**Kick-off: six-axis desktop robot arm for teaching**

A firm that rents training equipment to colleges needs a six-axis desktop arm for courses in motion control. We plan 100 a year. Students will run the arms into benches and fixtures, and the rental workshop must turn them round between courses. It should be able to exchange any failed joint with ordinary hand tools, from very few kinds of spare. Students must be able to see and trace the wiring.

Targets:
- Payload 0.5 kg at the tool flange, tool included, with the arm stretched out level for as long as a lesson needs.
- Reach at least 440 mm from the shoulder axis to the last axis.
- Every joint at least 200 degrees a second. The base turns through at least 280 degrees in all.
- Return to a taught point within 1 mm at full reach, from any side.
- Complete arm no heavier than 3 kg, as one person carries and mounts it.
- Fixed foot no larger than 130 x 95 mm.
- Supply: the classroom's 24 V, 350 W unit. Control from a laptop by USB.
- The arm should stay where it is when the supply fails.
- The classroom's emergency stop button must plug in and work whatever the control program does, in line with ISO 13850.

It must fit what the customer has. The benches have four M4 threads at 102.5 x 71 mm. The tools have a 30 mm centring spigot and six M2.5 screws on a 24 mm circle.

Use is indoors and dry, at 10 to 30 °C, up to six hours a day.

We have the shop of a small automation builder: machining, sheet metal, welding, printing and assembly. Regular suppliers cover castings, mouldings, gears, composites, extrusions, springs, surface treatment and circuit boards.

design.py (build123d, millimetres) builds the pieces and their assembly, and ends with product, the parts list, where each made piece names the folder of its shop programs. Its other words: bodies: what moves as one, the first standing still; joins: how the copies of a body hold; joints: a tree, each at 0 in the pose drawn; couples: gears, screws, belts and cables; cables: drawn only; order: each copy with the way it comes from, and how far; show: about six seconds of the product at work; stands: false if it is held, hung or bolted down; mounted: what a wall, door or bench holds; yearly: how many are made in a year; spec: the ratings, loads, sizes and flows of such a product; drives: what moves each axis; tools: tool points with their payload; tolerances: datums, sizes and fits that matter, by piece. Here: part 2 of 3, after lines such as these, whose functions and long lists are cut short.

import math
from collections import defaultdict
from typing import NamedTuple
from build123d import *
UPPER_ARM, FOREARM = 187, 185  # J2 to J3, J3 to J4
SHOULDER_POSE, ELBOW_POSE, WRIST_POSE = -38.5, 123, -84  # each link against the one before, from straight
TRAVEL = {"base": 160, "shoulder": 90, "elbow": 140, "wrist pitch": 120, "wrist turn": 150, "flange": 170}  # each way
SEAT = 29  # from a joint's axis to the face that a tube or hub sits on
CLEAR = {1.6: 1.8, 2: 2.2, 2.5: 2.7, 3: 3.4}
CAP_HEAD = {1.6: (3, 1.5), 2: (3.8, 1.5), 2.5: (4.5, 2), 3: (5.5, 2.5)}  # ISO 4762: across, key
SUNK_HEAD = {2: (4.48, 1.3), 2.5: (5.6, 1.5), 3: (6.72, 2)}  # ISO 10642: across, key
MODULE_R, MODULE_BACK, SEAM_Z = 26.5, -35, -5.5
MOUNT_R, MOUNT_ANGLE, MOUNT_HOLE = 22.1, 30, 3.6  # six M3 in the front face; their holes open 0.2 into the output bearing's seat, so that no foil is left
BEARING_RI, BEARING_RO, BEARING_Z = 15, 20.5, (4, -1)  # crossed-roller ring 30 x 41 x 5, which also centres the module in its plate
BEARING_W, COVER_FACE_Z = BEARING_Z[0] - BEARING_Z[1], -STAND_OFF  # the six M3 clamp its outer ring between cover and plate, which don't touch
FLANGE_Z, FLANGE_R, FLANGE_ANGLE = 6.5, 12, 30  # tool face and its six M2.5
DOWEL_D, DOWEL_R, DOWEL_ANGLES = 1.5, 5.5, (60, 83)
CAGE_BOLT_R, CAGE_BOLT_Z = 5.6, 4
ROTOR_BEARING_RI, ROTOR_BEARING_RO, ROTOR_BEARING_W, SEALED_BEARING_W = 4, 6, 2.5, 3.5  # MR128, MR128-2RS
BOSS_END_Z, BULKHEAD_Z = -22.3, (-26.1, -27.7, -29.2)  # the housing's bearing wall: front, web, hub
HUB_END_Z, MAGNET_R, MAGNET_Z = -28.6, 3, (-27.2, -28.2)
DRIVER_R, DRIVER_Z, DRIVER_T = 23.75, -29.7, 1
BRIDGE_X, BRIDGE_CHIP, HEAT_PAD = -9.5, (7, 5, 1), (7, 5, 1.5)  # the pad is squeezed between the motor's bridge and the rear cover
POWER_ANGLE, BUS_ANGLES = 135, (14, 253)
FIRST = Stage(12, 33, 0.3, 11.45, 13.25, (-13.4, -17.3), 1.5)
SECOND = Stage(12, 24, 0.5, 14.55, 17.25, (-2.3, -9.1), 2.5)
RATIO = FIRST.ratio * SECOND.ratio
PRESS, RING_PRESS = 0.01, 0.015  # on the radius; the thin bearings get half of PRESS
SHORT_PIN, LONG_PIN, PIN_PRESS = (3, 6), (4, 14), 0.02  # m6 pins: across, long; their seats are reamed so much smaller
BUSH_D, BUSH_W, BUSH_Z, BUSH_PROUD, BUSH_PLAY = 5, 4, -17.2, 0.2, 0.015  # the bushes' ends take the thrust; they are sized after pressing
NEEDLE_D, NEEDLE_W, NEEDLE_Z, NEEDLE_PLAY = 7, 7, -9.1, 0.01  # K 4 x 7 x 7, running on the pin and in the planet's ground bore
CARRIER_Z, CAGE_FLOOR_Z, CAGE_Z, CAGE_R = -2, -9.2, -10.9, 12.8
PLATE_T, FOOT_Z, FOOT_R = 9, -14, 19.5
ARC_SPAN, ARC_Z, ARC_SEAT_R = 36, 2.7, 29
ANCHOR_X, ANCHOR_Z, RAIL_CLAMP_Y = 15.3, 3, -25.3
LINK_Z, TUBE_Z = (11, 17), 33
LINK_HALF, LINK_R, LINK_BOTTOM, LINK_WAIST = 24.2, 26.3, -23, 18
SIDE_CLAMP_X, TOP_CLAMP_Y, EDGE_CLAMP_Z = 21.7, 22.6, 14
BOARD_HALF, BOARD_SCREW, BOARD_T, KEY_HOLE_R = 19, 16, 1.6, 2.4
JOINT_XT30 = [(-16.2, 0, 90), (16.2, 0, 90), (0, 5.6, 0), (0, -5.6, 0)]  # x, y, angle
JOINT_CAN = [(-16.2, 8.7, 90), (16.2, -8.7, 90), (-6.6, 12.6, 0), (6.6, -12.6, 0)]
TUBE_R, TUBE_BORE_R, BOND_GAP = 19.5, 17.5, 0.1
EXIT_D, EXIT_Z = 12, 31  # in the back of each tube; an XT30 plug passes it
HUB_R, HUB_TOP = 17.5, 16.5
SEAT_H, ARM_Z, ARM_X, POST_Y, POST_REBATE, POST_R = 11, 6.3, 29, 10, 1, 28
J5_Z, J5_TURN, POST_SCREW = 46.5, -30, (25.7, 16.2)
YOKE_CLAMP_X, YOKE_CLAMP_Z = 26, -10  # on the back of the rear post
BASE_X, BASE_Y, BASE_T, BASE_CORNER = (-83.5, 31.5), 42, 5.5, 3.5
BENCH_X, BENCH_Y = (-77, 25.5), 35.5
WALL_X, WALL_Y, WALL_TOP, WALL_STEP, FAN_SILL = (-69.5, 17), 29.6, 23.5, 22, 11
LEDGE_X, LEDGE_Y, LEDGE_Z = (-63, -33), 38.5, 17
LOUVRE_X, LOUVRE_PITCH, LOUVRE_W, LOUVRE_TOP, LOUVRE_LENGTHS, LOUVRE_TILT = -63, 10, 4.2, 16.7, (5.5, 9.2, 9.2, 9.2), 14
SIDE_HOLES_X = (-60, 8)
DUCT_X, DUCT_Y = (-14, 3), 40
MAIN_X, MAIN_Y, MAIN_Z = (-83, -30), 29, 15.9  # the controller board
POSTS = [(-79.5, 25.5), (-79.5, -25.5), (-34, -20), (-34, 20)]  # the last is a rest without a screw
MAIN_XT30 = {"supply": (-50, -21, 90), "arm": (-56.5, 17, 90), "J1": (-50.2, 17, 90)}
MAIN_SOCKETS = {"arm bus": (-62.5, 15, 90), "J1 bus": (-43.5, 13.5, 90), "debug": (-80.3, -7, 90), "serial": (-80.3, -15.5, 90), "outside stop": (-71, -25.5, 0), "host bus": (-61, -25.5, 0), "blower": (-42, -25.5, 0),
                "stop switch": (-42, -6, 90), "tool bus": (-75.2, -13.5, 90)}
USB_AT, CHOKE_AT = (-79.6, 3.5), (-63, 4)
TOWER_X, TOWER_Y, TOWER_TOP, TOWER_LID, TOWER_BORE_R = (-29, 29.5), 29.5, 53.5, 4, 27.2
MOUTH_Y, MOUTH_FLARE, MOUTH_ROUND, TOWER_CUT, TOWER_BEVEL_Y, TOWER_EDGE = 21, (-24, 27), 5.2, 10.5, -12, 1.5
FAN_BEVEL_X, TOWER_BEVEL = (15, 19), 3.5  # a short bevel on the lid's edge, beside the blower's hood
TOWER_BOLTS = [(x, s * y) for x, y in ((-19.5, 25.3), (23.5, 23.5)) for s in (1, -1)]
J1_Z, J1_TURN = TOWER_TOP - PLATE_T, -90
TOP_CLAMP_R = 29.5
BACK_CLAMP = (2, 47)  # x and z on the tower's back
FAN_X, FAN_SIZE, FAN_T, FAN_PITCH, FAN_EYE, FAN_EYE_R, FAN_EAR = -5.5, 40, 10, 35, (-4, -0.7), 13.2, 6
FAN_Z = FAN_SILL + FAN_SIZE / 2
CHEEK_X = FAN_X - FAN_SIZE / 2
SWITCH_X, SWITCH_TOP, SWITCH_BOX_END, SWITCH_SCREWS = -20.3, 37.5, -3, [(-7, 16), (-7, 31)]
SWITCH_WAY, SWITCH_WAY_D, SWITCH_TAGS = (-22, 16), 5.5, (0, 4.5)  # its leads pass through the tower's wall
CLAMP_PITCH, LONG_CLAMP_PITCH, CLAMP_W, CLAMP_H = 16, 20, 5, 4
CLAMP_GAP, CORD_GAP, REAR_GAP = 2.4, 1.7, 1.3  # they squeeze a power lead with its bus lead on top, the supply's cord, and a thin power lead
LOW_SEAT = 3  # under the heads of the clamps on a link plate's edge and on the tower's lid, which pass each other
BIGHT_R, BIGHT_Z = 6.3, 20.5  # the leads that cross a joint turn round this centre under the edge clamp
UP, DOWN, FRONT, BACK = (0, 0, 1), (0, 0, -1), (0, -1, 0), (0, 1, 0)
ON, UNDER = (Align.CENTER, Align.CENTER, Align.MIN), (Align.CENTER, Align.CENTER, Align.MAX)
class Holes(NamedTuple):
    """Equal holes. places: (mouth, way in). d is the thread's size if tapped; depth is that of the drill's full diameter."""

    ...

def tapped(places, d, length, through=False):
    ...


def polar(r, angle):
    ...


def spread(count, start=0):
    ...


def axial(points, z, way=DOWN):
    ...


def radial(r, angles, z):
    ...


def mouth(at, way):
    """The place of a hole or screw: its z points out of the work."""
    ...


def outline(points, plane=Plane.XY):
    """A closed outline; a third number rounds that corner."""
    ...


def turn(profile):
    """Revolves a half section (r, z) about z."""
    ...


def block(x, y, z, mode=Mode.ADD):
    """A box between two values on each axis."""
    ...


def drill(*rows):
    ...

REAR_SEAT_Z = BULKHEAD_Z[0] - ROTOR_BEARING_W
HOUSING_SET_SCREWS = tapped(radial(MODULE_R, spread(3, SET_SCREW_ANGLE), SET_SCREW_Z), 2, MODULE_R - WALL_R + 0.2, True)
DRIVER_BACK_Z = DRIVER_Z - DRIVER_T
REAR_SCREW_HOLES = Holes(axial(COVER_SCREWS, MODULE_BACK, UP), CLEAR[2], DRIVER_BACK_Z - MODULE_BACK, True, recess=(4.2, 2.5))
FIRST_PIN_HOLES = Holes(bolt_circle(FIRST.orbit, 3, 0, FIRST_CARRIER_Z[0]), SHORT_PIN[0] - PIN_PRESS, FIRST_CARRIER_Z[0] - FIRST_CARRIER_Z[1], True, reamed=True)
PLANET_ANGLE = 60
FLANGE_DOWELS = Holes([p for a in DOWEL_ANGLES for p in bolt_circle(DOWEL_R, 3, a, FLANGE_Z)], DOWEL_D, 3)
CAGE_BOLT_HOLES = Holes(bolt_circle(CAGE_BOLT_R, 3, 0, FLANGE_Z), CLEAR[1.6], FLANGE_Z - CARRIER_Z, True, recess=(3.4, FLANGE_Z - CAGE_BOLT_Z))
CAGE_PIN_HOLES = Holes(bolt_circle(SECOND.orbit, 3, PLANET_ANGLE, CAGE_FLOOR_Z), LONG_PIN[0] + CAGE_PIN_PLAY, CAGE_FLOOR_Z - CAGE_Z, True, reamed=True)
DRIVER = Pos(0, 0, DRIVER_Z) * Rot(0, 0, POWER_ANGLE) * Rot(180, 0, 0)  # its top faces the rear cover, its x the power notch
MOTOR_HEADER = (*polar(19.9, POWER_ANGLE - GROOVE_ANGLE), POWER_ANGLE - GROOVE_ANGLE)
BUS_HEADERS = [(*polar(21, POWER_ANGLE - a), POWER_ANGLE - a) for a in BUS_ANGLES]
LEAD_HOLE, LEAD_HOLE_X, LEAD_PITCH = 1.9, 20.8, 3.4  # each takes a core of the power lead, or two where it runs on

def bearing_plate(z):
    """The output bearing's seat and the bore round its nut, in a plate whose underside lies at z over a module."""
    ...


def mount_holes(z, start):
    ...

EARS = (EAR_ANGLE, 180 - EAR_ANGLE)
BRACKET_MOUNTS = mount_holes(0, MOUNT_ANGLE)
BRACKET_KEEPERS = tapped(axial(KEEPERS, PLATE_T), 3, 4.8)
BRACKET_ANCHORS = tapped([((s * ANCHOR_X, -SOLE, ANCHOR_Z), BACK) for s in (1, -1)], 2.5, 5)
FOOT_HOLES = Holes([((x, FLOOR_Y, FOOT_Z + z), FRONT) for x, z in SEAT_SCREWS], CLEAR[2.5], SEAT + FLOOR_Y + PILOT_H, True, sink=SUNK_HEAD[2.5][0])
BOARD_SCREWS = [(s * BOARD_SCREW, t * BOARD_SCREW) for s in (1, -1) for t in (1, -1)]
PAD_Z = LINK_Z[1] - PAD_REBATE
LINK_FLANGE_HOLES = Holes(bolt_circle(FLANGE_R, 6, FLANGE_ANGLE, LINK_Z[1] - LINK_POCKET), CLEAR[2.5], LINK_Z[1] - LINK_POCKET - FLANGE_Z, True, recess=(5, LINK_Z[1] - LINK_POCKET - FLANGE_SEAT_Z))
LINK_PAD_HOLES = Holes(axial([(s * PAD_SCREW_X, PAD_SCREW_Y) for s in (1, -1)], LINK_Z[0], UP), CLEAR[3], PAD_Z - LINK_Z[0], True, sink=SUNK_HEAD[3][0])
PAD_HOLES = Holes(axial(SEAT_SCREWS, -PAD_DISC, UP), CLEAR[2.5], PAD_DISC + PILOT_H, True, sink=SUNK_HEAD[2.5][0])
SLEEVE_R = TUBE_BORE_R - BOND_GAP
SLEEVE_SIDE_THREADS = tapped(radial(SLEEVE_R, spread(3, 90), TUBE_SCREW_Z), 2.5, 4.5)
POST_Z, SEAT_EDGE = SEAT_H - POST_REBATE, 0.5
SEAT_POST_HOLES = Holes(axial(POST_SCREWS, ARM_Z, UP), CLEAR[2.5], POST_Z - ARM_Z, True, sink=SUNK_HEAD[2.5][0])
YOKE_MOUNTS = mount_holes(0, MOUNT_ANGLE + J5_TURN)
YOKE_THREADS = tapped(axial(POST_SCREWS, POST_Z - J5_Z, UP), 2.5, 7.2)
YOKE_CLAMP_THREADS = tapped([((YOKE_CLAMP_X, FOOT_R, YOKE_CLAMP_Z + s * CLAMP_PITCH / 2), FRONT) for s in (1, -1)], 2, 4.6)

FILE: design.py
YOKE_ROUND, YOKE_BEVEL = 1.5, 5


def make_wrist_yoke():
    """The ring plate over J5, on two posts beside it."""
    with BuildPart() as part:
        with BuildSketch() as plate:
            Circle(MODULE_R)
            Rectangle(ARM_X, 2 * FOOT_R, align=(Align.MIN, Align.CENTER))
            fillet(plate.vertices().filter_by(lambda v: 0 < v.X < ARM_X - 1), 6.2)
        extrude(amount=PLATE_T)
        fillet(part.edges().group_by(Axis.Z)[-1].filter_by(lambda e: e.center().X < ARM_X - 1), YOKE_ROUND)
        with BuildSketch():
            with Locations((ARM_X, POST_Y), (ARM_X, -FOOT_R)):
                Rectangle(12, FOOT_R - POST_Y, align=(Align.MAX, Align.MIN))
            Circle(POST_R, mode=Mode.SUBTRACT)
            add(plate.sketch, mode=Mode.INTERSECT)
        extrude(amount=POST_Z - J5_Z)
        bevel = [(ARM_X, PLATE_T - YOKE_BEVEL), (ARM_X, PLATE_T), (ARM_X - YOKE_BEVEL * math.tan(math.radians(30)), PLATE_T)]
        extrude(outline(bevel, Plane.XZ), FOOT_R + 1, both=True, mode=Mode.SUBTRACT)
        bearing_plate(0)
        drill(YOKE_MOUNTS, YOKE_THREADS, YOKE_CLAMP_THREADS)
    return part.part


# ================================================================ base
BENCH_HOLES = Holes(axial([(x, s * BENCH_Y) for x in BENCH_X for s in (1, -1)], BASE_T), 4.5, BASE_T, True, sink=7)
BASE_TOWER_HOLES = Holes(axial(TOWER_BOLTS, 0, UP), CLEAR[3], BASE_T, True, sink=SUNK_HEAD[3][0] + 0.2)
POST_THREADS = tapped(axial(POSTS[:3], MAIN_Z), 3, 6)
LEDGE_CLAMPS = [(sum(LEDGE_X) / 2, s * (LEDGE_Y + WALL_Y) / 2) for s in (1, -1)]
LEDGE_THREADS = tapped(axial([(x + t * LONG_CLAMP_PITCH / 2, y) for x, y in LEDGE_CLAMPS for t in (1, -1)], LEDGE_Z), 2, 4.6)
BASE_SIDE_HOLES = Holes([((x, s * BASE_Y, BASE_T), (0, -s, 0)) for s in (1, -1) for x in SIDE_HOLES_X], 3.4, 8)
WALL_BEVEL = 4


def louvre_lines():
    """Ends (x, z) of the slanted slots in each tray wall."""
    return [((x := LOUVRE_X + LOUVRE_PITCH * k, LOUVRE_TOP), (x + polar(length, LOUVRE_TILT)[1], LOUVRE_TOP - polar(length, LOUVRE_TILT)[0])) for k, length in enumerate(LOUVRE_LENGTHS)]


def make_base():
    with BuildPart() as part:
        with BuildSketch() as plate:
            with Locations((sum(BASE_X) / 2, 0)):
                Rectangle(BASE_X[1] - BASE_X[0], 2 * BASE_Y)
            chamfer(plate.vertices(), BASE_CORNER)
        extrude(amount=BASE_T)
        wall = [(WALL_X[0], BASE_T), (WALL_X[1], BASE_T), (WALL_X[1], FAN_SILL), (CHEEK_X, FAN_SILL), (CHEEK_X, WALL_STEP), (LEDGE_X[1], WALL_STEP), (LEDGE_X[1], WALL_TOP),
                (WALL_X[0] + WALL_BEVEL, WALL_TOP), (WALL_X[0], WALL_TOP - WALL_BEVEL)]
        for s in (1, -1):
            extrude(outline(wall, Plane.XZ.offset(-s * WALL_Y)), BASE_Y - WALL_Y, dir=(0, s, 0))
            ledge = [(LEDGE_X[0], 0), (LEDGE_X[0], s * LEDGE_Y, 3.2), (LEDGE_X[1], s * LEDGE_Y, 3.2), (LEDGE_X[1], 0)]
            extrude(outline(ledge, Plane.XY.offset(LEDGE_Z)), WALL_TOP, mode=Mode.SUBTRACT)
        duct = [(DUCT_X[0], 0), (DUCT_X[0], -DUCT_Y, 3.2), (DUCT_X[1], -DUCT_Y, 3.2), (DUCT_X[1], 0)]  # from the blower's mouth into the tower
        extrude(outline(duct, Plane.XY.offset(BASE_T)), FAN_SILL, mode=Mode.SUBTRACT)
        with BuildSketch(Plane.XZ):
            for a, b in louvre_lines():
                SlotCenterPoint((Vector(a) + Vector(b)) / 2, b, LOUVRE_W)
        extrude(amount=BASE_Y, both=True, mode=Mode.SUBTRACT)
        with BuildSketch(Plane.XY.offset(BASE_T)):
            with Locations(*POSTS):
                Circle(3)
        extrude(amount=MAIN_Z - BASE_T)
        drill(BENCH_HOLES, BASE_TOWER_HOLES, POST_THREADS, LEDGE_THREADS, BASE_SIDE_HOLES)
    return part.part


FAN_SCREWS = [(FAN_X + s * FAN_PITCH / 2, FAN_Z + t * FAN_PITCH / 2) for s in (1, -1) for t in (1, -1)]
TOP_CLAMP = Rot(0, 0, 135) * Pos(0, TOP_CLAMP_R, TOWER_TOP)
TOWER_MOUNTS = mount_holes(J1_Z, MOUNT_ANGLE + J1_TURN)
TOWER_THREADS = tapped(axial(TOWER_BOLTS, BASE_T, UP), 3, 5.5)
TOWER_CLAMP_THREADS = tapped([(tuple((TOP_CLAMP * Pos(s * CLAMP_PITCH / 2, 0)).position), DOWN) for s in (1, -1)], 2, 4.6)
TOWER_FAN_THREADS = tapped([((x, -TOWER_Y, z), BACK) for x, z in FAN_SCREWS], 2, 4)
TOWER_BACK_THREADS = tapped([((BACK_CLAMP[0] + s * CLAMP_PITCH / 2, TOWER_Y, BACK_CLAMP[1]), FRONT) for s in (1, -1)], 2, 4.6)
TOWER_SWITCH_THREADS = tapped([((x, TOWER_Y, z), FRONT) for x, z in SWITCH_SCREWS], 2, 3.6, True)
SWITCH_WAY_HOLE = Holes([((SWITCH_WAY[0], TOWER_Y, SWITCH_WAY[1]), FRONT)], SWITCH_WAY_D, TOWER_Y - MOUTH_Y, True)


def make_tower():
    """An upturned box, open to the tray, from whose lid J1 hangs."""
    lid_z = TOWER_TOP - TOWER_LID
    with BuildPart() as part:
        block(TOWER_X, (-TOWER_Y, TOWER_Y), (BASE_T, TOWER_TOP))
        chamfer(part.edges().group_by(Axis.Z)[-1].sort_by(Axis.X)[-1], TOWER_EDGE)
        with BuildSketch(Plane.XY.offset(BASE_T)):
            Circle(TOWER_BORE_R)
            half = [(0, MOUTH_Y), (MOUTH_FLARE[0], MOUTH_Y), (TOWER_X[0], MOUTH_FLARE[1])]
            Polygon(*half, *[(x, -y) for x, y in half[::-1]], align=None)
        extrude(amount=J1_Z - BASE_T, mode=Mode.SUBTRACT)
        with BuildSketch(Plane.XY.offset(J1_Z)):
            with BuildLine(mode=Mode.PRIVATE):
                rim = CenterArc((0, 0), MODULE_R + MOUTH_ROUND, 150, 60)
            SlotArc(rim, 2 * MOUTH_ROUND)
            end = rim @ 0
            half = [(end.X, end.Y), tuple(end + Vector(polar(MOUTH_ROUND, 35)))[:2], (TOWER_X[0], MOUTH_FLARE[1])]
            Polygon(*half, *[(x, -y) for x, y in half[::-1]], align=None)
        extrude(amount=lid_z - J1_Z, mode=Mode.SUBTRACT)
        corner = [(TOWER_X[0], -TOWER_Y), (TOWER_X[0] + TOWER_CUT, -TOWER_Y), (TOWER_X[0], TOWER_CUT - TOWER_Y)]
        extrude(outline(corner, Plane.XY.offset(lid_z + 1)), TOWER_LID, mode=Mode.SUBTRACT)
        bevel = [(TOWER_X[0], TOWER_TOP - TOWER_BEVEL), (TOWER_X[0] + TOWER_BEVEL, TOWER_TOP), (TOWER_X[0], TOWER_TOP)]
        extrude(outline(bevel, Plane.XZ.offset(-TOWER_BEVEL_Y)), TOWER_Y - TOWER_BEVEL_Y, dir=BACK, mode=Mode.SUBTRACT)
        side = [(-TOWER_Y, TOWER_TOP - TOWER_BEVEL), (TOWER_BEVEL - TOWER_Y, TOWER_TOP), (-TOWER_Y, TOWER_TOP)]
        extrude(outline(side, Plane.YZ.offset(FAN_BEVEL_X[0])), FAN_BEVEL_X[1] - FAN_BEVEL_X[0], dir=(1, 0, 0), mode=Mode.SUBTRACT)
        with Locations((TOWER_X[0], TOWER_BEVEL_Y, TOWER_TOP - TOWER_BEVEL), *[(x, -TOWER_Y, TOWER_TOP - TOWER_BEVEL) for x in FAN_BEVEL_X]):
            Cone(0, TOWER_BEVEL, TOWER_BEVEL, align=ON, mode=Mode.SUBTRACT)
        block(DUCT_X, (-TOWER_Y, 0), (BASE_T, FAN_SILL), Mode.SUBTRACT)
        bearing_plate(J1_Z)
        drill(TOWER_MOUNTS, TOWER_THREADS, TOWER_CLAMP_THREADS, TOWER_FAN_THREADS, TOWER_BACK_THREADS, TOWER_SWITCH_THREADS, SWITCH_WAY_HOLE)
    return part.part


def make_fan_shroud():
    """Backs the blower, with a cheek beside it and a hood over it."""
    top, back = FAN_SILL + FAN_SIZE, FAN_T - BASE_Y
    with BuildPart() as part:
        block((CHEEK_X, CHEEK_X + FAN_SIZE), (back, -TOWER_Y), (FAN_SILL, top))
        cheek = [(TOWER_X[0], WALL_STEP), (CHEEK_X, WALL_STEP), (CHEEK_X, top - 0.5), (TOWER_X[0] + 1.5, top - 0.5, 1), (TOWER_X[0], top - 2)]
        extrude(outline(cheek, Plane.XZ.offset(TOWER_Y)), BASE_Y - TOWER_Y, dir=FRONT)
        hood = [(-TOWER_Y, top), (-TOWER_Y, TOWER_TOP), (back, TOWER_TOP), (back - 4, top + 1.2), (back - 4, top + 0.2), (back, top + 0.2), (back, top)]
        extrude(outline(hood, Plane.YZ.offset(TOWER_X[0] + TOWER_CUT)), CHEEK_X + FAN_SIZE - TOWER_X[0] - TOWER_CUT, dir=(1, 0, 0))
        drill(Holes([((x, back, z), BACK) for x, z in FAN_SCREWS], 2.4, 3, True))
    return part.part


SWITCH_Y = (BASE_Y + TOWER_Y) / 2


def make_switch_box():
    with BuildPart() as part:
        side = [(TOWER_X[0], WALL_STEP), (CHEEK_X + 0.2, WALL_STEP), (CHEEK_X + 0.2, FAN_SILL), (SWITCH_BOX_END, FAN_SILL), (SWITCH_BOX_END, SWITCH_TOP), (TOWER_X[0], SWITCH_TOP)]
        extrude(outline(side, Plane.XZ.offset(-TOWER_Y)), BASE_Y - TOWER_Y, dir=BACK)
        block((SWITCH_X - 6.95, SWITCH_X + 6.95), (SWITCH_Y - 4.45, SWITCH_Y + 4.45), (WALL_STEP + 1, SWITCH_TOP), Mode.SUBTRACT)  # KCD11 cut-out with room for the printer's scatter
        block((SWITCH_X - 7.6, SWITCH_X + 7.6), (SWITCH_Y - 4.6, SWITCH_Y + 4.6), (WALL_STEP + 1, SWITCH_TOP - 1.5), Mode.SUBTRACT)
        block((CHEEK_X + 1.7, SWITCH_X + 7.6), (SWITCH_Y - 4.6, SWITCH_Y + 4.6), (FAN_SILL + 1.5, SWITCH_TOP - 1.5), Mode.SUBTRACT)
        drill(Holes([((x, BASE_Y, z), FRONT) for x, z in SWITCH_SCREWS], 2.4, BASE_Y - TOWER_Y, True, recess=(4.4, 3.5)))
        with Locations(mouth(*SWITCH_WAY_HOLE.places[0])):  # a bush that lines the tower's hole
            Cylinder(SWITCH_WAY_D / 2 - 0.2, SWITCH_WAY_HOLE.depth, align=UNDER)
        drill(Holes([((SWITCH_WAY[0], MOUTH_Y, SWITCH_WAY[1]), BACK)], 3, SWITCH_WAY_HOLE.depth + 2, True))
    return part.part


def bridge(pitch, gap, width=CLAMP_W):
    """A bar with a screw hole at each end, over a gap for the leads."""
    with BuildSketch(mode=Mode.PRIVATE) as plan:
        SlotCenterToCenter(pitch, width)
        with GridLocations(pitch, 0, 2, 1):
            Circle(1.2, mode=Mode.SUBTRACT)
    extrude(plan.sketch, CLAMP_H)
    half = pitch / 2 - 2.3
    extrude(outline([(-half, 0), (half, 0), (half, gap, 1), (-half, gap, 1)], Plane.XZ), CLAMP_W, both=True, mode=Mode.SUBTRACT)


def clamp_holes(pitch, seat=CLAMP_H):
    return axial([(-pitch / 2, 0), (pitch / 2, 0)], seat)


def make_cable_clamp():
    with BuildPart() as part:
        bridge(CLAMP_PITCH, CLAMP_GAP)
    return part.part


def make_long_cable_clamp():
    with BuildPart() as part:
        bridge(LONG_CLAMP_PITCH, CORD_GAP)
    return part.part


def make_rear_clamp():
    with BuildPart() as part:
        bridge(CLAMP_PITCH, REAR_GAP, CLAMP_W + 1.2)
        drill(Holes(clamp_holes(CLAMP_PITCH), 2.4, CLAMP_H, True, sink=SUNK_HEAD[2][0] + 0.1))
    return part.part


def make_edge_clamp():
    """Its screws sit low, and its gap flares on one side to hold a bight of the leads."""
    with BuildPart() as part:
        bridge(CLAMP_PITCH, CLAMP_GAP)
        with Locations((0, BIGHT_Z - EDGE_CLAMP_Z)):
            Cylinder(BIGHT_R + 2, CLAMP_GAP - 1, align=ON, mode=Mode.SUBTRACT)
        for s in (1, -1):
            block((s * (CLAMP_PITCH / 2 - 2.1), s * CLAMP_PITCH), (-CLAMP_W, CLAMP_W), (LOW_SEAT, CLAMP_H), Mode.SUBTRACT)
    return part.part


def make_arc_clamp():
    """Bridges the cables on the rim of a joint bracket, behind its ear."""
    with BuildPart() as part:
        with BuildSketch():
            with Locations(Rot(0, 0, ARC_SPAN / 2) * Pos(ARC_SEAT_R - 2, 0), Rot(0, 0, -ARC_SPAN / 2) * Pos(ARC_SEAT_R - 2, 0)):
                Rectangle(4, 6.4)
            Circle(MODULE_R, mode=Mode.SUBTRACT)
        extrude(amount=CLAMP_W / 2, both=True)
        half = ARC_SPAN / 2 - 4.4
        with BuildSketch():
            Circle(MODULE_R + 3.6)
            Polygon((0, 0), polar(40, -half), polar(40, half), align=None, mode=Mode.INTERSECT)
            Circle(MODULE_R, mode=Mode.SUBTRACT)
        extrude(amount=CLAMP_W / 2, both=True)
        with BuildSketch():
            Circle(MODULE_R + 1.4)
            Polygon((0, 0), polar(40, 2.4 - half), polar(40, half - 2.4), align=None, mode=Mode.INTERSECT)
        extrude(amount=CLAMP_W / 2, both=True, mode=Mode.SUBTRACT)
        drill(Holes(radial(ARC_SEAT_R, (ARC_SPAN / 2, -ARC_SPAN / 2), 0), 2.4, 3, True))
    return part.part


# ================================================================ boards and their sockets
XT30_PITCH, XT30_H, XT30_HOLE, SOCKET_H = 5, 10.7, 1.8, 4.25
SIGNAL_SOCKET, BASE_SOCKET = (6, 2.9), (7.5, 4)  # long, wide
MOTOR_SOCKET, BUS_SOCKET = (4.6, 9.4), (4.2, 6)  # deep, wide
SHROUD, BUS_PLUG_L = 0.6, 5  # a side socket's wall, and the length of a bus plug


def lie(x, y, angle, z=0):
    return Pos(x, y, z) * Rot(0, 0, angle)


def xt30_holes(sockets):
    with Locations(*[lie(*s) for s in sockets]):
        with GridLocations(XT30_PITCH, 0, 2, 1):
            Hole(XT30_HOLE / 2)


def make_joint_board():
    with BuildPart() as part:
        with BuildSketch():
            RectangleRounded(2 * BOARD_HALF, 2 * BOARD_HALF, 2.5)
            with PolarLocations(FLANGE_R, 6, FLANGE_ANGLE):
                Circle(KEY_HOLE_R, mode=Mode.SUBTRACT)  # a key reaches the flange screws through these
            with Locations(*BOARD_SCREWS):
                Circle(CLEAR[2] / 2, mode=Mode.SUBTRACT)
        extrude(amount=BOARD_T)
        xt30_holes(JOINT_XT30)
    return part.part


def make_controller_board():
    with BuildPart() as part:
        with BuildSketch():
            with Locations((sum(MAIN_X) / 2, 0)):
                RectangleRounded(MAIN_X[1] - MAIN_X[0], 2 * MAIN_Y, 2)
            with Locations(*POSTS[:3]):
                Circle(1.6, mode=Mode.SUBTRACT)
        extrude(amount=BOARD_T)
        xt30_holes(MAIN_XT30.values())
    return part.part


def make_xt30():
    with BuildPart() as part:
        with BuildSketch() as shell:
            Rectangle(10.2, 5.2)
            chamfer(shell.vertices().group_by(Axis.X)[0], 0.9)
        extrude(amount=XT30_H)
        with BuildSketch(Plane.XY.offset(XT30_H)):
            RectangleRounded(8.6, 3.8, 1.2)
        extrude(amount=-6, mode=Mode.SUBTRACT)
        with Locations((0, 0, -3)):
            with GridLocations(XT30_PITCH, 0, 2, 1):
                Cylinder(XT30_HOLE / 2 - 0.05, XT30_H + 2, align=ON)
    return part.part


def socket(length, width, height):
    """A shrouded header whose mouth looks up."""
    with BuildPart() as part:
        Box(length, width, height, align=ON)
        with Locations((0, 0, height)):
            Box(length - 1, width - 1, height - 1.2, align=UNDER, mode=Mode.SUBTRACT)
    return part.part


def side_plug(depth, width, length, mode=Mode.ADD):
    """What fills a side socket, from its floor outward."""
    block((1 - depth / 2, 1 - depth / 2 + length), (SHROUD - width / 2, width / 2 - SHROUD), (SHROUD, SOCKET_H - SHROUD), mode)


def side_socket(depth, width):
    """A shrouded header whose mouth looks along +x."""
    with BuildPart() as part:
        Box(depth, width, SOCKET_H, align=ON)
        side_plug(depth, width, depth - 1, Mode.SUBTRACT)
    return part.part


def make_signal_socket():
    return socket(*SIGNAL_SOCKET, SOCKET_H)


def make_base_socket():
    return socket(*BASE_SOCKET, SOCKET_H)


def make_motor_header():
    return side_socket(*MOTOR_SOCKET)


def make_bus_header():
    return side_socket(*BUS_SOCKET)


def make_bus_terminator():  # closes the far end of the CAN bus, in J6's second header
    with BuildPart() as part:
        side_plug(BUS_SOCKET[0], BUS_SOCKET[1] + 2 * PRESS, BUS_PLUG_L)
    return part.part


def make_usb_socket():
    with BuildPart() as part:
        with BuildSketch(Plane.YZ.offset(-3.65)):
            with Locations((0, 1.6)):
                SlotOverall(8.9, 3.2)
        extrude(amount=7.3)
        with BuildSketch(Plane.YZ.offset(-3.65)):
            with Locations((0, 1.6)):
                SlotOverall(8.3, 2.6)
                Rectangle(6.6, 0.7, mode=Mode.SUBTRACT)
        extrude(amount=6, mode=Mode.SUBTRACT)
    return part.part


def make_blower_case():
    """z runs out of the inlet; the mouth is at -y."""
    with BuildPart() as part:
        Box(FAN_SIZE, FAN_SIZE, FAN_T, align=ON)
        with BuildSketch(Plane.XY.offset(FAN_EAR)):
            with GridLocations(FAN_SIZE, FAN_SIZE, 2, 2):
                RectangleRounded(10.4, 10.4, 2.4)
        extrude(amount=FAN_T, mode=Mode.SUBTRACT)
        with BuildSketch(Plane.XY.offset(1)):
            with Locations(FAN_EYE):
                Circle(FAN_EYE_R + 1.8)
            with Locations((0, -FAN_SIZE / 4)):
                Rectangle(DUCT_X[1] - DUCT_X[0], FAN_SIZE / 2)
        extrude(amount=FAN_T - 2, mode=Mode.SUBTRACT)
        with Locations((*FAN_EYE, 1)):
            Cylinder(FAN_EYE_R, FAN_T, align=ON, mode=Mode.SUBTRACT)
            Cylinder(1.5, 5, align=ON)
        with GridLocations(FAN_PITCH, FAN_PITCH, 2, 2):
            Hole(CLEAR[2] / 2)
    return part.part


def make_impeller():
    with BuildPart() as part:
        turn([(1.53, 1.5), (FAN_EYE_R - 0.3, 1.5), (FAN_EYE_R - 0.3, FAN_T - 0.5), (0, FAN_T - 0.5), (0, 6.05), (1.53, 6.05)])
        with BuildSketch(Plane.XY.offset(FAN_T - 0.5)):
            with PolarLocations(0, 25):
                Polygon((3.3, 0), (7, 0.1), (11.2, 1.7), (7, 0.95), align=None)
        extrude(amount=-3, mode=Mode.SUBTRACT)
    return part.part


def make_stop_switch():
    with BuildPart() as part:
        Box(13.5, 8.5, 11, align=UNDER)
        Box(15, 10.5, 1.5, align=ON)
        extrude(outline([(-7.4, -1.55), (7.4, -1.55), (6.75, -5), (-6.75, -5)], Plane.XZ), 1.5, both=True)  # catches
        with GridLocations(11.3, 0, 2, 1):
            Box(0.8, 8.5, 9, align=UNDER, mode=Mode.SUBTRACT)
        extrude(outline([(-5.5, 1.5), (5.5, 1.5), (5.5, 2.5), (0, 3.3), (-5.5, 5.8)], Plane.XZ), 3.6, both=True)
        with Locations(*[(x, 0, -11) for x in SWITCH_TAGS]):
            Box(0.6, 3.6, 4, align=UNDER)
    return part.part


# ================================================================ standard parts
def socket_screw(d, length, head, key):
    """head: its half section above the shank."""
    with BuildPart() as part:
        turn([(0, -length), (0.38 * d, -length), (d / 2, 0.12 * d - length), *head, (0, head[-1][1])])
        with BuildSketch(Plane.XY.offset(head[-1][1])):
            RegularPolygon(key / 2, 6, major_radius=False)
        extrude(amount=-0.45 * d, mode=Mode.SUBTRACT)
    return part.part


def cap_screw(d, length):
    across, key = CAP_HEAD[d]
    return socket_screw(d, length, [(d / 2, 0), (across / 2, 0), (across / 2, 0.9 * d), (across / 2 - 0.08 * d, d)], key)


def sunk_screw(d, length):
    across, key = SUNK_HEAD[d]
    return socket_screw(d, length, [(d / 2, (d - across) / 2), (across / 2, 0)], key)


def button_screw(d, length):
    return socket_screw(d, length, [(d / 2, 0), (0.95 * d, 0), (0.95 * d, 0.08 * d), (0.8 * d, 0.3 * d), (0.42 * d, 0.55 * d)], 2)


def set_screw(d, length):
    return socket_screw(d, length, [(d / 2, 0)], 0.9)


def slab(length, width, height):
    with BuildPart() as part:
        Box(length, width, height, align=ON)
    return part.part


def rod(d, length, edge, bore=0):
    with BuildPart() as part:
        turn([(bore / 2, 0), (d / 2 - edge, 0), (d / 2, edge), (d / 2, length - edge), (d / 2 - edge, length), (bore / 2, length)])
    return part.part


def inner_ring(ri, ro, width):
    with BuildPart() as part:
        r = ri + 0.32 * (ro - ri)
        turn([(ri + 0.15, 0), (r, 0), (r, width), (ri + 0.15, width), (ri, width - 0.15), (ri, 0.15)])
    return part.part


def outer_ring(ri, ro, width):
    """With its balls or rollers, and its seals if it has any."""
    with BuildPart() as part:
        r, seal = ri + 0.32 * (ro - ri) + 0.03, ro - 0.3 * (ro - ri)
        turn([(r, 0.2), (seal, 0.2), (seal, 0), (ro - 0.15, 0), (ro, 0.15), (ro, width - 0.15), (ro - 0.15, width), (seal, width), (seal, width - 0.2), (r, width - 0.2)])
    return part.part


# ================================================================ where everything goes
places, bodies, joins, joints, couples, drives = defaultdict(list), defaultdict(list), [], [], [], []
OUTPUT_BEARING = (BEARING_RI, BEARING_RO, BEARING_W)
ROTOR_BEARING, SEALED_BEARING = ((ROTOR_BEARING_RI, ROTOR_BEARING_RO, width) for width in (ROTOR_BEARING_W, SEALED_BEARING_W))
FLANGE_SCREW = "Screw M2.5x10"  # class 12.9 at 1 N m: the six hold the peak torque by friction, and a dowel backs them
MOTOR_RATED, MOTOR_PEAK, MOTOR_RPM, EFFICIENCY = 0.25, 0.53, 1800, 0.87  # N m at 3 A, N m at the driver's limit of 6.5 A, at 24 V, of both stages
TORQUE_LIMIT = {"base": 6.5, "wrist pitch": 6.5}  # N m, at the 2 A that the controller allows these two


def fit(piece, body, place):
    """Adds a copy to a body, and gives its name."""
    places[piece].append(place)
    bodies[body].append(f"{piece}-{len(places[piece])}")
    return bodies[body][-1]


def origin(place, *point):
    return [round(v, 4) for v in (place * Pos(*point or (0, 0, 0))).position]


def heading(place, way=UP):
    return [round(b - a, 5) for a, b in zip(place.position, (place * Pos(*way)).position)]


def put(copies, place, way=UP, travel=40):
    return {"put": copies if isinstance(copies, list) else [copies], "from": heading(place, way), "travel": travel}


def group(name, steps, place, way=UP, travel=40):
    """Built aside, then put in as one."""
    return [{"group": name, "steps": steps}, put("@" + name, place, way, travel)]


def screws(piece, body, frame, holes, out=0):
    """A screw in each of the holes, seated so far out of its mouth: the steps that put them in."""
    ways = defaultdict(list)
    for at, way in holes.places if isinstance(holes, Holes) else holes:
        ways[tuple(way)].append(fit(piece, body, frame * mouth(at, way) * Pos(0, 0, out)))
    return [put(copies, frame, -Vector(way), float(piece.rpartition("x")[2]) + 4) for way, copies in ways.items()]


def clamp(body, place, piece="Cable clamp", pitch=CLAMP_PITCH, screw="Screw M2x8", seat=CLAMP_H):
    return [put(fit(piece, body, place), place, travel=8), *screws(screw, body, place, clamp_holes(pitch, seat))]


def edge_clamp(body, place):
    return clamp(body, place, "Edge clamp", screw="Screw M2x6", seat=LOW_SEAT)


def hinge(name, on, moves, place, **more):
    joints.append({"name": name, "type": "hinge", "on": on, "moves": moves, "at": origin(place), "axis": heading(place), **more})


def bearing(kind, fixed, moving, place, seat, shaft):
    rings = [fit(f"{kind} bearing outer", fixed, place), fit(f"{kind} bearing inner", moving, place)]
    joins.extend([[rings[0], seat, "press"], [rings[1], shaft, "press"]])
    return rings


def planet_set(name, size, stage, frame, angle, carrier, drive, ring):
    """Three planets on a carrier that stands at that angle to the ring gear: the gears, and the steps that put them in."""
    gears, steps = [], []
    liner, z, way = ("Narrow bush", BUSH_Z, UP) if stage is FIRST else ("Needle cage", NEEDLE_Z, DOWN)
    for k, a in enumerate(spread(3, angle), 1):
        body = f"{name} {size.lower()} planet {k}"
        place = frame * lie(*polar(stage.orbit, a), a * (1 - stage.ring / stage.planet), z)
        gear, inside = fit(f"{size} planet", body, place), fit(liner, body, place)
        joins.extend([[inside, gear, "press"]] * (stage is FIRST))
        hinge(body, carrier, body, place)
        couples.append({"follows": body, "drive": drive, "ratio": -stage.ring / stage.planet, "between": [gear, ring], "planet": True})
        gears.append(gear)
        steps += group(body, [{"put": [gear]}, put(inside, frame, travel=9)], frame, way, 30)
    return gears, steps


def sun_angle(stage, carrier_angle):
    """A planet with an even number of teeth shows the sun a tooth, an odd one a gap."""
    return stage.ratio * carrier_angle + 180 / stage.sun * (stage.planet % 2 == 0)

def module(name, fixed, moving, frame, pose=0, turned=0):
    """One joint module: the steps that build it and its output bearing's outer ring. pose: from the middle of its travel; turned: its flange against its housing."""
    output, rotor, first = frame * Rot(0, 0, turned), f"{name} rotor", f"{name} first carrier"
    first_angle = sun_angle(SECOND, turned + PLANET_ANGLE)
    first_frame, rotor_frame = frame * Rot(0, 0, first_angle), frame * Rot(0, 0, sun_angle(FIRST, first_angle))
    hinge(name, fixed, moving, frame, range=[-TRAVEL[name] - pose, TRAVEL[name] - pose])
    hinge(first, fixed, first, frame)
    hinge(rotor, fixed, rotor, frame)

    cover, first_ring, ring, stator, housing = (fit(piece, fixed, frame) for piece in ("Front cover", "First ring gear", "Ring gear", "Stator", "Housing"))
    hub, magnets, sun = (fit(piece, rotor, rotor_frame) for piece in ("Rotor hub", "Magnet ring", "Input sun"))
    magnet = fit("Encoder magnet", rotor, rotor_frame * Pos(0, 0, MAGNET_Z[1]))
    plate, second_sun = fit("First carrier", first, first_frame), fit("Second sun", first, first_frame)
    short_pins = [fit("Short planet pin", first, first_frame * Pos(*at) * Pos(0, 0, -SHORT_PIN[1])) for at, _ in FIRST_PIN_HOLES.places]
    carrier, cage, nut = (fit(piece, moving, output) for piece in ("Output carrier", "Planet cage", "Bearing nut"))
    long_pins = [fit("Long planet pin", moving, output * Pos(*at[:2], CAGE_Z)) for at, _ in CAGE_PIN_HOLES.places]
    rollers = bearing("Output", fixed, moving, frame * Pos(0, 0, BEARING_Z[1]), cover, carrier)
    wide, wide_steps = planet_set(name, "Wide", SECOND, frame, turned + PLANET_ANGLE, moving, name, ring)
    couples.append({"follows": first, "drive": name, "ratio": SECOND.ratio, "between": [second_sun, wide[0]], "planet": True})
    narrow, narrow_steps = planet_set(name, "Narrow", FIRST, frame, first_angle, first, first, first_ring)
    couples.append({"follows": rotor, "drive": first, "ratio": FIRST.ratio, "between": [sun, narrow[0]], "planet": True})
    drives.append({"joint": name, "by": [stator, magnets], "rated": min(round(MOTOR_RATED * RATIO * EFFICIENCY, 1), TORQUE_LIMIT.get(name, math.inf)), "peak": min(math.floor(MOTOR_PEAK * RATIO * EFFICIENCY), TORQUE_LIMIT.get(name, math.inf)), "speed": MOTOR_RPM * 6 / RATIO, "brake": False})

    board = fit("Driver board", fixed, frame * DRIVER)
    spots = (("Motor header", [MOTOR_HEADER]), ("Bus header", BUS_HEADERS), ("Bridge chip", [(BRIDGE_X, 0, 0)]))
    parts = [fit(piece, fixed, frame * DRIVER * lie(*spot, DRIVER_T)) for piece, some in spots for spot in some]
    heat_pad = fit("Thermal pad", fixed, frame * DRIVER * Pos(BRIDGE_X, 0, DRIVER_T + BRIDGE_CHIP[2]))
    joins.extend([[first_ring, cover, "press"], [ring, cover, "press"], [stator, cover, "glue"], [magnets, hub, "glue"], [sun, hub, "press"], [magnet, hub, "glue"], [second_sun, plate, "glue"]])
    joins.extend([[pin, plate, "press"] for pin in short_pins] + [[pin, carrier, "press"] for pin in long_pins] + [[part, board, "solder"] for part in parts] + [[heat_pad, parts[-1], "glue"]])
    driver_steps = [{"put": [board]}, put(parts, frame, DOWN), put(heat_pad, frame, DOWN)]
    if name == "flange":
        place = frame * DRIVER * lie(*BUS_HEADERS[1], DRIVER_T)
        terminator = fit("Bus terminator", fixed, place)
        joins.append([terminator, parts[2], "press"])
        driver_steps.append(put(terminator, place, (1, 0, 0), 8))
    steps = [
        {"put": [cover]},
        put(first_ring, frame),
        put(ring, frame),
        put(bearing("Sealed", fixed, rotor, frame * Pos(0, 0, BOSS_END_Z), cover, hub), frame, DOWN),
        put(stator, frame, DOWN),
        *group(rotor, [{"put": [hub]}, put(sun, frame), put(magnets, frame), put(magnet, frame, DOWN)], frame, DOWN),
        *narrow_steps,
        *group(first, [{"put": [plate]}, put(short_pins, frame, DOWN), put(second_sun, frame)], frame),
        *group(f"{name} output", [{"put": [carrier]}, put(long_pins, frame, DOWN), put(rollers, frame, travel=12), put(nut, frame, travel=8), *wide_steps, put(cage, frame, DOWN),
                                  *screws("Screw M1.6x10", moving, output, CAGE_BOLT_HOLES, CAGE_BOLT_Z - FLANGE_Z)], frame),
        *group(f"{name} housing", [{"put": [housing]}, put(bearing("Rotor", fixed, rotor, frame * Pos(0, 0, REAR_SEAT_Z), housing, hub), frame)], frame, DOWN),
        *screws("Set screw M2x3", fixed, frame, HOUSING_SET_SCREWS),
        *group(f"{name} driver", driver_steps, frame, DOWN),
        put(fit("Wrist cover" if name == "wrist turn" else "Rear cover", fixed, frame), frame, DOWN),
        *screws("Screw M2x6", fixed, frame, REAR_SCREW_HOLES, -REAR_SCREW_HOLES.recess[1]),
    ]
    return steps, rollers[0]


def mount(name, fixed, moving, frame, plate, holes, pose=0, turned=0, plate_frame=None):
    """Builds a module, and presses and screws it into the back of its plate."""
    steps, outer = module(name, fixed, moving, frame, pose, turned)
    joins.append([outer, plate, "press"])
    return [*group(f"{name} module", steps, frame, DOWN, 60), *screws("Screw M3x12", fixed, frame if plate_frame is None else plate_frame, holes, -holes.recess[1])]


def dowel(body, output):
    return put(fit("Pin 1.5x6", body, output * Pos(*polar(DOWEL_R, DOWEL_ANGLES[0]), FLANGE_Z - FLANGE_DOWELS.depth)), output, travel=10)


def on_foot(seat):
    """The module's frame in a joint bracket that stands on that seat, facing its -y."""
    return seat * Pos(0, FOOT_Z, SEAT) * Rot(90, 0, 0)


def on_pad(output):
    return output * Pos(0, SEAT, TUBE_Z) * Rot(-90, 0, 0)


def bracket(body, frame, foot_screw):
    """A joint bracket on its hub or sleeve: its name, and the steps."""
    name = fit("Joint bracket", body, frame)
    return name, [put(name, frame, BACK, 12), *screws(foot_screw, body, frame, FOOT_HOLES)]


def bracket_fittings(body, frame, keeper=None):
    steps = screws(keeper, body, frame, BRACKET_KEEPERS) if keeper else []
    for s, angle in zip((1, -1), EARS):
        steps += clamp(body, frame * Plane((s * FOOT_R, RAIL_CLAMP_Y, FOOT_Z), UP, (s, 0, 0)).location)
        place = frame * lie(0, 0, angle, ARC_Z)
        steps += [put(fit("Arc clamp", body, place), place, (1, 0, 0), 8), *screws("Screw M2x5", body, place, radial(ARC_SEAT_R, (ARC_SPAN / 2, -ARC_SPAN / 2), 0))]
    return steps


def hub_and_bracket(body, output, frame):
    """An output hub on a flange with a joint bracket on top: the bracket's name, and the steps."""
    steps = [dowel(body, output), put(fit("Output hub", body, output), output, travel=12)]
    name = fit("Joint bracket", body, frame)
    anchors = screws("Screw M2.5x4", body, frame, BRACKET_ANCHORS)
    return name, steps + group(f"{body} bracket", [{"put": [name]}, *anchors], frame, BACK, 12) + screws("Sunk screw M2.5x16", body, frame, FOOT_HOLES)


def link_head(body, output):
    """The link pad, and the link plate with its four cable clamps, under a tube or the wrist seat."""
    pad, edge = on_pad(output), Plane((0, LINK_BOTTOM, EDGE_CLAMP_Z), (1, 0, 0), FRONT).location
    steps = [{"put": [fit("Link plate", body, output)]}, *edge_clamp(body, output * edge)]
    for place in (Pos(0, TOP_CLAMP_Y, PAD_Z), lie(SIDE_CLAMP_X, 0, 90, LINK_Z[1]), lie(-SIDE_CLAMP_X, 0, 90, LINK_Z[1])):
        steps += clamp(body, output * place)
    return [put(fit("Link pad", body, pad), pad, DOWN, 12), *screws("Sunk screw M2.5x10", body, pad, PAD_HOLES),
            *group(f"{body} plate", steps, output, DOWN, 45), *screws("Sunk screw M3x10", body, output, LINK_PAD_HOLES)]


def link_on_flange(body, output, steps):
    return [dowel(body, output), *group(body, steps, output, UP, 12), *screws(FLANGE_SCREW, body, output, LINK_FLANGE_HOLES, -LINK_FLANGE_HOLES.recess[1])]


def joint_board(body, output):
    place = output * Pos(0, 0, LINK_Z[1])
    board = fit("Joint board", body, place)
    parts = [fit(piece, body, place * lie(*spot, BOARD_T)) for piece, spots in (("XT30 socket", JOINT_XT30), ("Signal socket", JOINT_CAN)) for spot in spots]
    joins.extend([name, board, "solder"] for name in parts)
    return [*group(f"{body} board", [{"put": [board]}, put(parts, place)], place), *screws("Screw M2x6", body, place, axial(BOARD_SCREWS, BOARD_T))]


def tube_link(body, piece, output, length, turned, frame):
    """A tube with its sleeves, link head and joint bracket, built aside and screwed to a flange: the bracket's name, and the steps."""
    place = on_pad(output) * Rot(0, 0, turned)
    ends = [place, place * Pos(0, 0, length - 2 * SEAT) * Rot(0, 180, 0)]
    tube = fit(piece, body, place)
    grommet = fit("Grommet", body, place * Pos(0, 0, length - 2 * SEAT - EXIT_Z))
    joins.append([grommet, tube, "snap"])
    steps = [{"put": [tube]}, put(grommet, place, BACK, 8)]
    for end in ends:
        sleeve = fit("Tube sleeve", body, end)
        joins.append([sleeve, tube, "glue"])
        steps += [put(sleeve, end, DOWN, 30), *screws("Screw M2.5x6", body, end, SLEEVE_SIDE_THREADS, TUBE_R - SLEEVE_R)]
    name, more = bracket(body, frame, "Sunk screw M2.5x10")
    return name, link_on_flange(body, output, steps + link_head(body, output) + more + screws("Screw M2.5x4", body, frame, BRACKET_ANCHORS))


# Frames of the modules (M) and of their outputs (O). J3 faces the other way, so its angle counts backward.
FLOOR = Location()
M1 = lie(0, 0, J1_TURN, J1_Z)
O1 = M1
M2 = on_foot(Pos(0, 0, J1_Z + HUB_TOP))
O2 = M2 * Rot(0, 0, SHOULDER_POSE)
M3 = on_foot(on_pad(O2) * lie(0, 0, 180, UPPER_ARM - 2 * SEAT))
O3 = M3 * Rot(0, 0, -ELBOW_POSE)
M4 = on_foot(on_pad(O3) * lie(0, 0, 180, FOREARM - 2 * SEAT))
O4 = M4 * Rot(0, 0, WRIST_POSE)
YOKE = on_pad(O4) * Pos(0, 0, J5_Z)
M5 = YOKE * Rot(0, 0, J5_TURN)
O5 = M5
M6 = on_foot(YOKE * Pos(0, 0, HUB_TOP))
FAN = Plane((FAN_X, FAN_T - BASE_Y, FAN_Z), (1, 0, 0), FRONT).location
MAIN = Pos(0, 0, MAIN_Z)


def build():
    """Places every copy, and gives the order of assembly."""
    base, tower = fit("Base", "base", FLOOR), fit("Tower", "base", FLOOR)
    order = [{"put": [tower]}, *mount("base", "base", "shoulder", M1, tower, TOWER_MOUNTS, plate_frame=FLOOR), put(base, FLOOR, DOWN, 30), *screws("Sunk screw M3x10", "base", FLOOR, BASE_TOWER_HOLES, -0.1)]
    eye = FAN * Pos(*FAN_EYE)
    hinge("blower", "base", "impeller", eye)
    order += [put(fit("Fan shroud", "base", FLOOR), FLOOR, FRONT, 20), put([fit("Blower case", "base", FAN), fit("Impeller", "impeller", eye)], FLOOR, FRONT, 20)]
    order += screws("Screw M2x12", "base", FLOOR, TOWER_FAN_THREADS, BASE_Y - FAN_T - TOWER_Y + FAN_EAR)
    box, switch = fit("Switch box", "base", FLOOR), fit("Stop switch", "base", Pos(SWITCH_X, SWITCH_Y, SWITCH_TOP))
    joins.append([switch, box, "snap"])
    order += [put(box, FLOOR, BACK, 20), *screws("Screw M2x12", "base", FLOOR, TOWER_SWITCH_THREADS, BASE_Y - TOWER_Y - 3.5), put(switch, FLOOR, UP, 20)]
    board = fit("Controller board", "base", MAIN)
    spots = (("XT30 socket", MAIN_XT30.values()), ("Base socket", MAIN_SOCKETS.values()), ("USB socket", [(*USB_AT, 0)]))
    sockets = [fit(piece, "base", MAIN * lie(*spot, BOARD_T)) for piece, some in spots for spot in some]
    joins.extend([name, board, "solder"] for name in sockets)
    order += [*group("controller", [{"put": [board]}, put(sockets, FLOOR)], FLOOR), *screws("Screw M3x6", "base", FLOOR, POST_THREADS, BOARD_T)]
    for spot in LEDGE_CLAMPS:
        order += clamp("base", Pos(*spot, LEDGE_Z), "Long cable clamp", LONG_CLAMP_PITCH)
    order += edge_clamp("base", TOP_CLAMP) + clamp("base", Plane((BACK_CLAMP[0], TOWER_Y, BACK_CLAMP[1]), (1, 0, 0), BACK).location)

    plate, steps = hub_and_bracket("shoulder", O1, M2)
    order += steps + mount("shoulder", "shoulder", "upper arm", M2, plate, BRACKET_MOUNTS, SHOULDER_POSE, SHOULDER_POSE) + bracket_fittings("shoulder", M2, "Button screw M3x4")
    plate, steps = tube_link("upper arm", "Upper tube", O2, UPPER_ARM, 0, M3)
    order += steps + joint_board("upper arm", O2) + mount("elbow", "upper arm", "forearm", M3, plate, BRACKET_MOUNTS, -ELBOW_POSE, -ELBOW_POSE) + bracket_fittings("upper arm", M3, "Button screw M3x4")
    rear = M3 * Pos(0, 0, MODULE_BACK) * Rot(0, 180, 0)
    order += clamp("upper arm", rear, "Rear clamp", screw="Sunk screw M2x6")
    plate, steps = tube_link("forearm", "Forearm tube", O3, FOREARM, 180, M4)
    order += steps + joint_board("forearm", O3) + mount("wrist pitch", "forearm", "wrist", M4, plate, BRACKET_MOUNTS, WRIST_POSE, WRIST_POSE) + bracket_fittings("forearm", M4, "Button screw M3x4")

    seat = on_pad(O4)
    order += link_on_flange("wrist", O4, [{"put": [fit("Wrist seat", "wrist", seat)]}, *link_head("wrist", O4)])
    yoke = fit("Wrist yoke", "wrist", YOKE)
    order += [*group("yoke", [{"put": [yoke]}, *mount("wrist turn", "wrist", "hand", M5, yoke, YOKE_MOUNTS, plate_frame=YOKE)], seat), *screws("Sunk screw M2.5x10", "wrist", seat, SEAT_POST_HOLES)]
    order += joint_board("wrist", O4) + clamp("wrist", YOKE * Plane((YOKE_CLAMP_X, FOOT_R, YOKE_CLAMP_Z), UP, BACK).location)
    plate, steps = hub_and_bracket("hand", O5, M6)
    return order + steps + mount("flange", "hand", "tool flange", M6, plate, BRACKET_MOUNTS) + bracket_fittings("hand", M6)


order = build()

# ================================================================ cables
# The leads' right-angle plugs, the braided sleeve that ties each bus lead to its power lead, and the colour marks on both ends of each hidden lead are not drawn
POWER_D, THIN_POWER_D, BUS_D = 2, 1.6, 0.8  # loose silicone cores side by side, 2 x 18 AWG, 2 x 20 AWG and 4 x 28 AWG: their thickness
PHASE_D, SENSOR_D, WIRE_D = 1.1, 0.6, 1  # single cores: 22 AWG in ETFE, 30 AWG, 26 AWG
OUTER_WAY = 1.9  # from the middle of a base socket
BEND = 3.1  # in thicknesses
STACKED = (POWER_D + BUS_D) / 2  # in each clamp the bus lead lies on the power lead
OVER_COVER, UNDER_FOOT, CLAMP_X = MODULE_BACK - 3.2, -27.75, FOOT_R + POWER_D / 2  # lanes in a module's frame
HEADER_Z, ARCH_Z, GROOVE_R = DRIVER_BACK_Z - SOCKET_H / 2, 54, 25.7
cables = []


def lead(d, *legs):
    """A cable along legs of (body, frame, corners); a fourth number is the radius of a wider bend."""
    corners = [(body, (frame * Pos(*p[:3])).position, p[3] if len(p) > 3 else BEND * d) for body, frame, points in legs for p in points]
    runs = [b[1] - a[1] for a, b in zip(corners, corners[1:])]
    marks = [(*corners[0][:2], runs[0])]
    for (body, at, r), before, after in zip(corners[1:], runs, runs[1:]):
        half, a, b = math.radians(before.get_angle(after)) / 2, before.normalized(), after.normalized()
        cut = r * math.tan(half)
        marks += [(body, at - a * cut, a), *[(body, at + (b - a).normalized() * (r / math.cos(half) - r), a + b)] * (half > 0.4), (body, at + b * cut, b)]
    marks.append((*corners[-1][:2], runs[-1]))
    cables.append({"d": d, "finish": "black rubber", "through": [[body, [round(v, 2) for v in at], [round(v, 3) for v in way.normalized()]] for body, at, way in marks]})


def plug(spot, face, top, *radius):
    """Out of an upright socket on a board's face."""
    return [(*spot[:2], face + (XT30_H - 6 if spot in JOINT_XT30 or spot in MAIN_XT30.values() else 1.2)), (*spot[:2], top, *radius)]


def to_pads(over=OVER_COVER):
    return [(*polar(LEAD_HOLE_X, POWER_ANGLE), z) for z in (over, DRIVER_BACK_Z)]


def to_header(angle, r=GROOVE_R):
    return [(*polar(r, angle), HEADER_Z), (*polar(20, angle), HEADER_Z)]


def over_header(angle):
    return [(*polar(GROOVE_R, angle), OVER_COVER), *to_header(angle)]


def past_clamp(s, k):
    """Up through a joint bracket's clamp, and back along the module; k is 0 for the power lead, 1 for the bus lead."""
    x = CLAMP_X + STACKED * k
    return [(s * x, -34, FOOT_Z, BEND * POWER_D), (s * (x + 0.1), -18.4, FOOT_Z, BEND * POWER_D), (s * (x + 1.1 + k), -18.4, OVER_COVER - 1.5 + k)]


def tube_exit(side, k):
    """Out through the grommet, toward the module's front (side 1) or rear (side -1)."""
    return [(1.7 * k - 0.5, -SEAT - EXIT_Z, FOOT_Z + side * r) for r in (8, 27.5)]


def by_axis(k, face):
    """From a joint board's plugs down into a bight under the link plate's edge clamp, which takes all pull and twist, and from there up along the axis."""
    y, low = LINK_BOTTOM - POWER_D / 2 - STACKED * k, BIGHT_Z - BIGHT_R
    bight = [(BIGHT_R, y, 36 + k), (BIGHT_R, y, low, BEND * POWER_D), (-BIGHT_R, y, low, BEND * POWER_D), (-BIGHT_R, y, 35 + k)]
    return plug((JOINT_XT30, JOINT_CAN)[k][3], face, 36 + k) + bight + [(2 * k - 1, 0, 38 + k), (2 * k - 1, 0, ARCH_Z + 1.5 * k)]
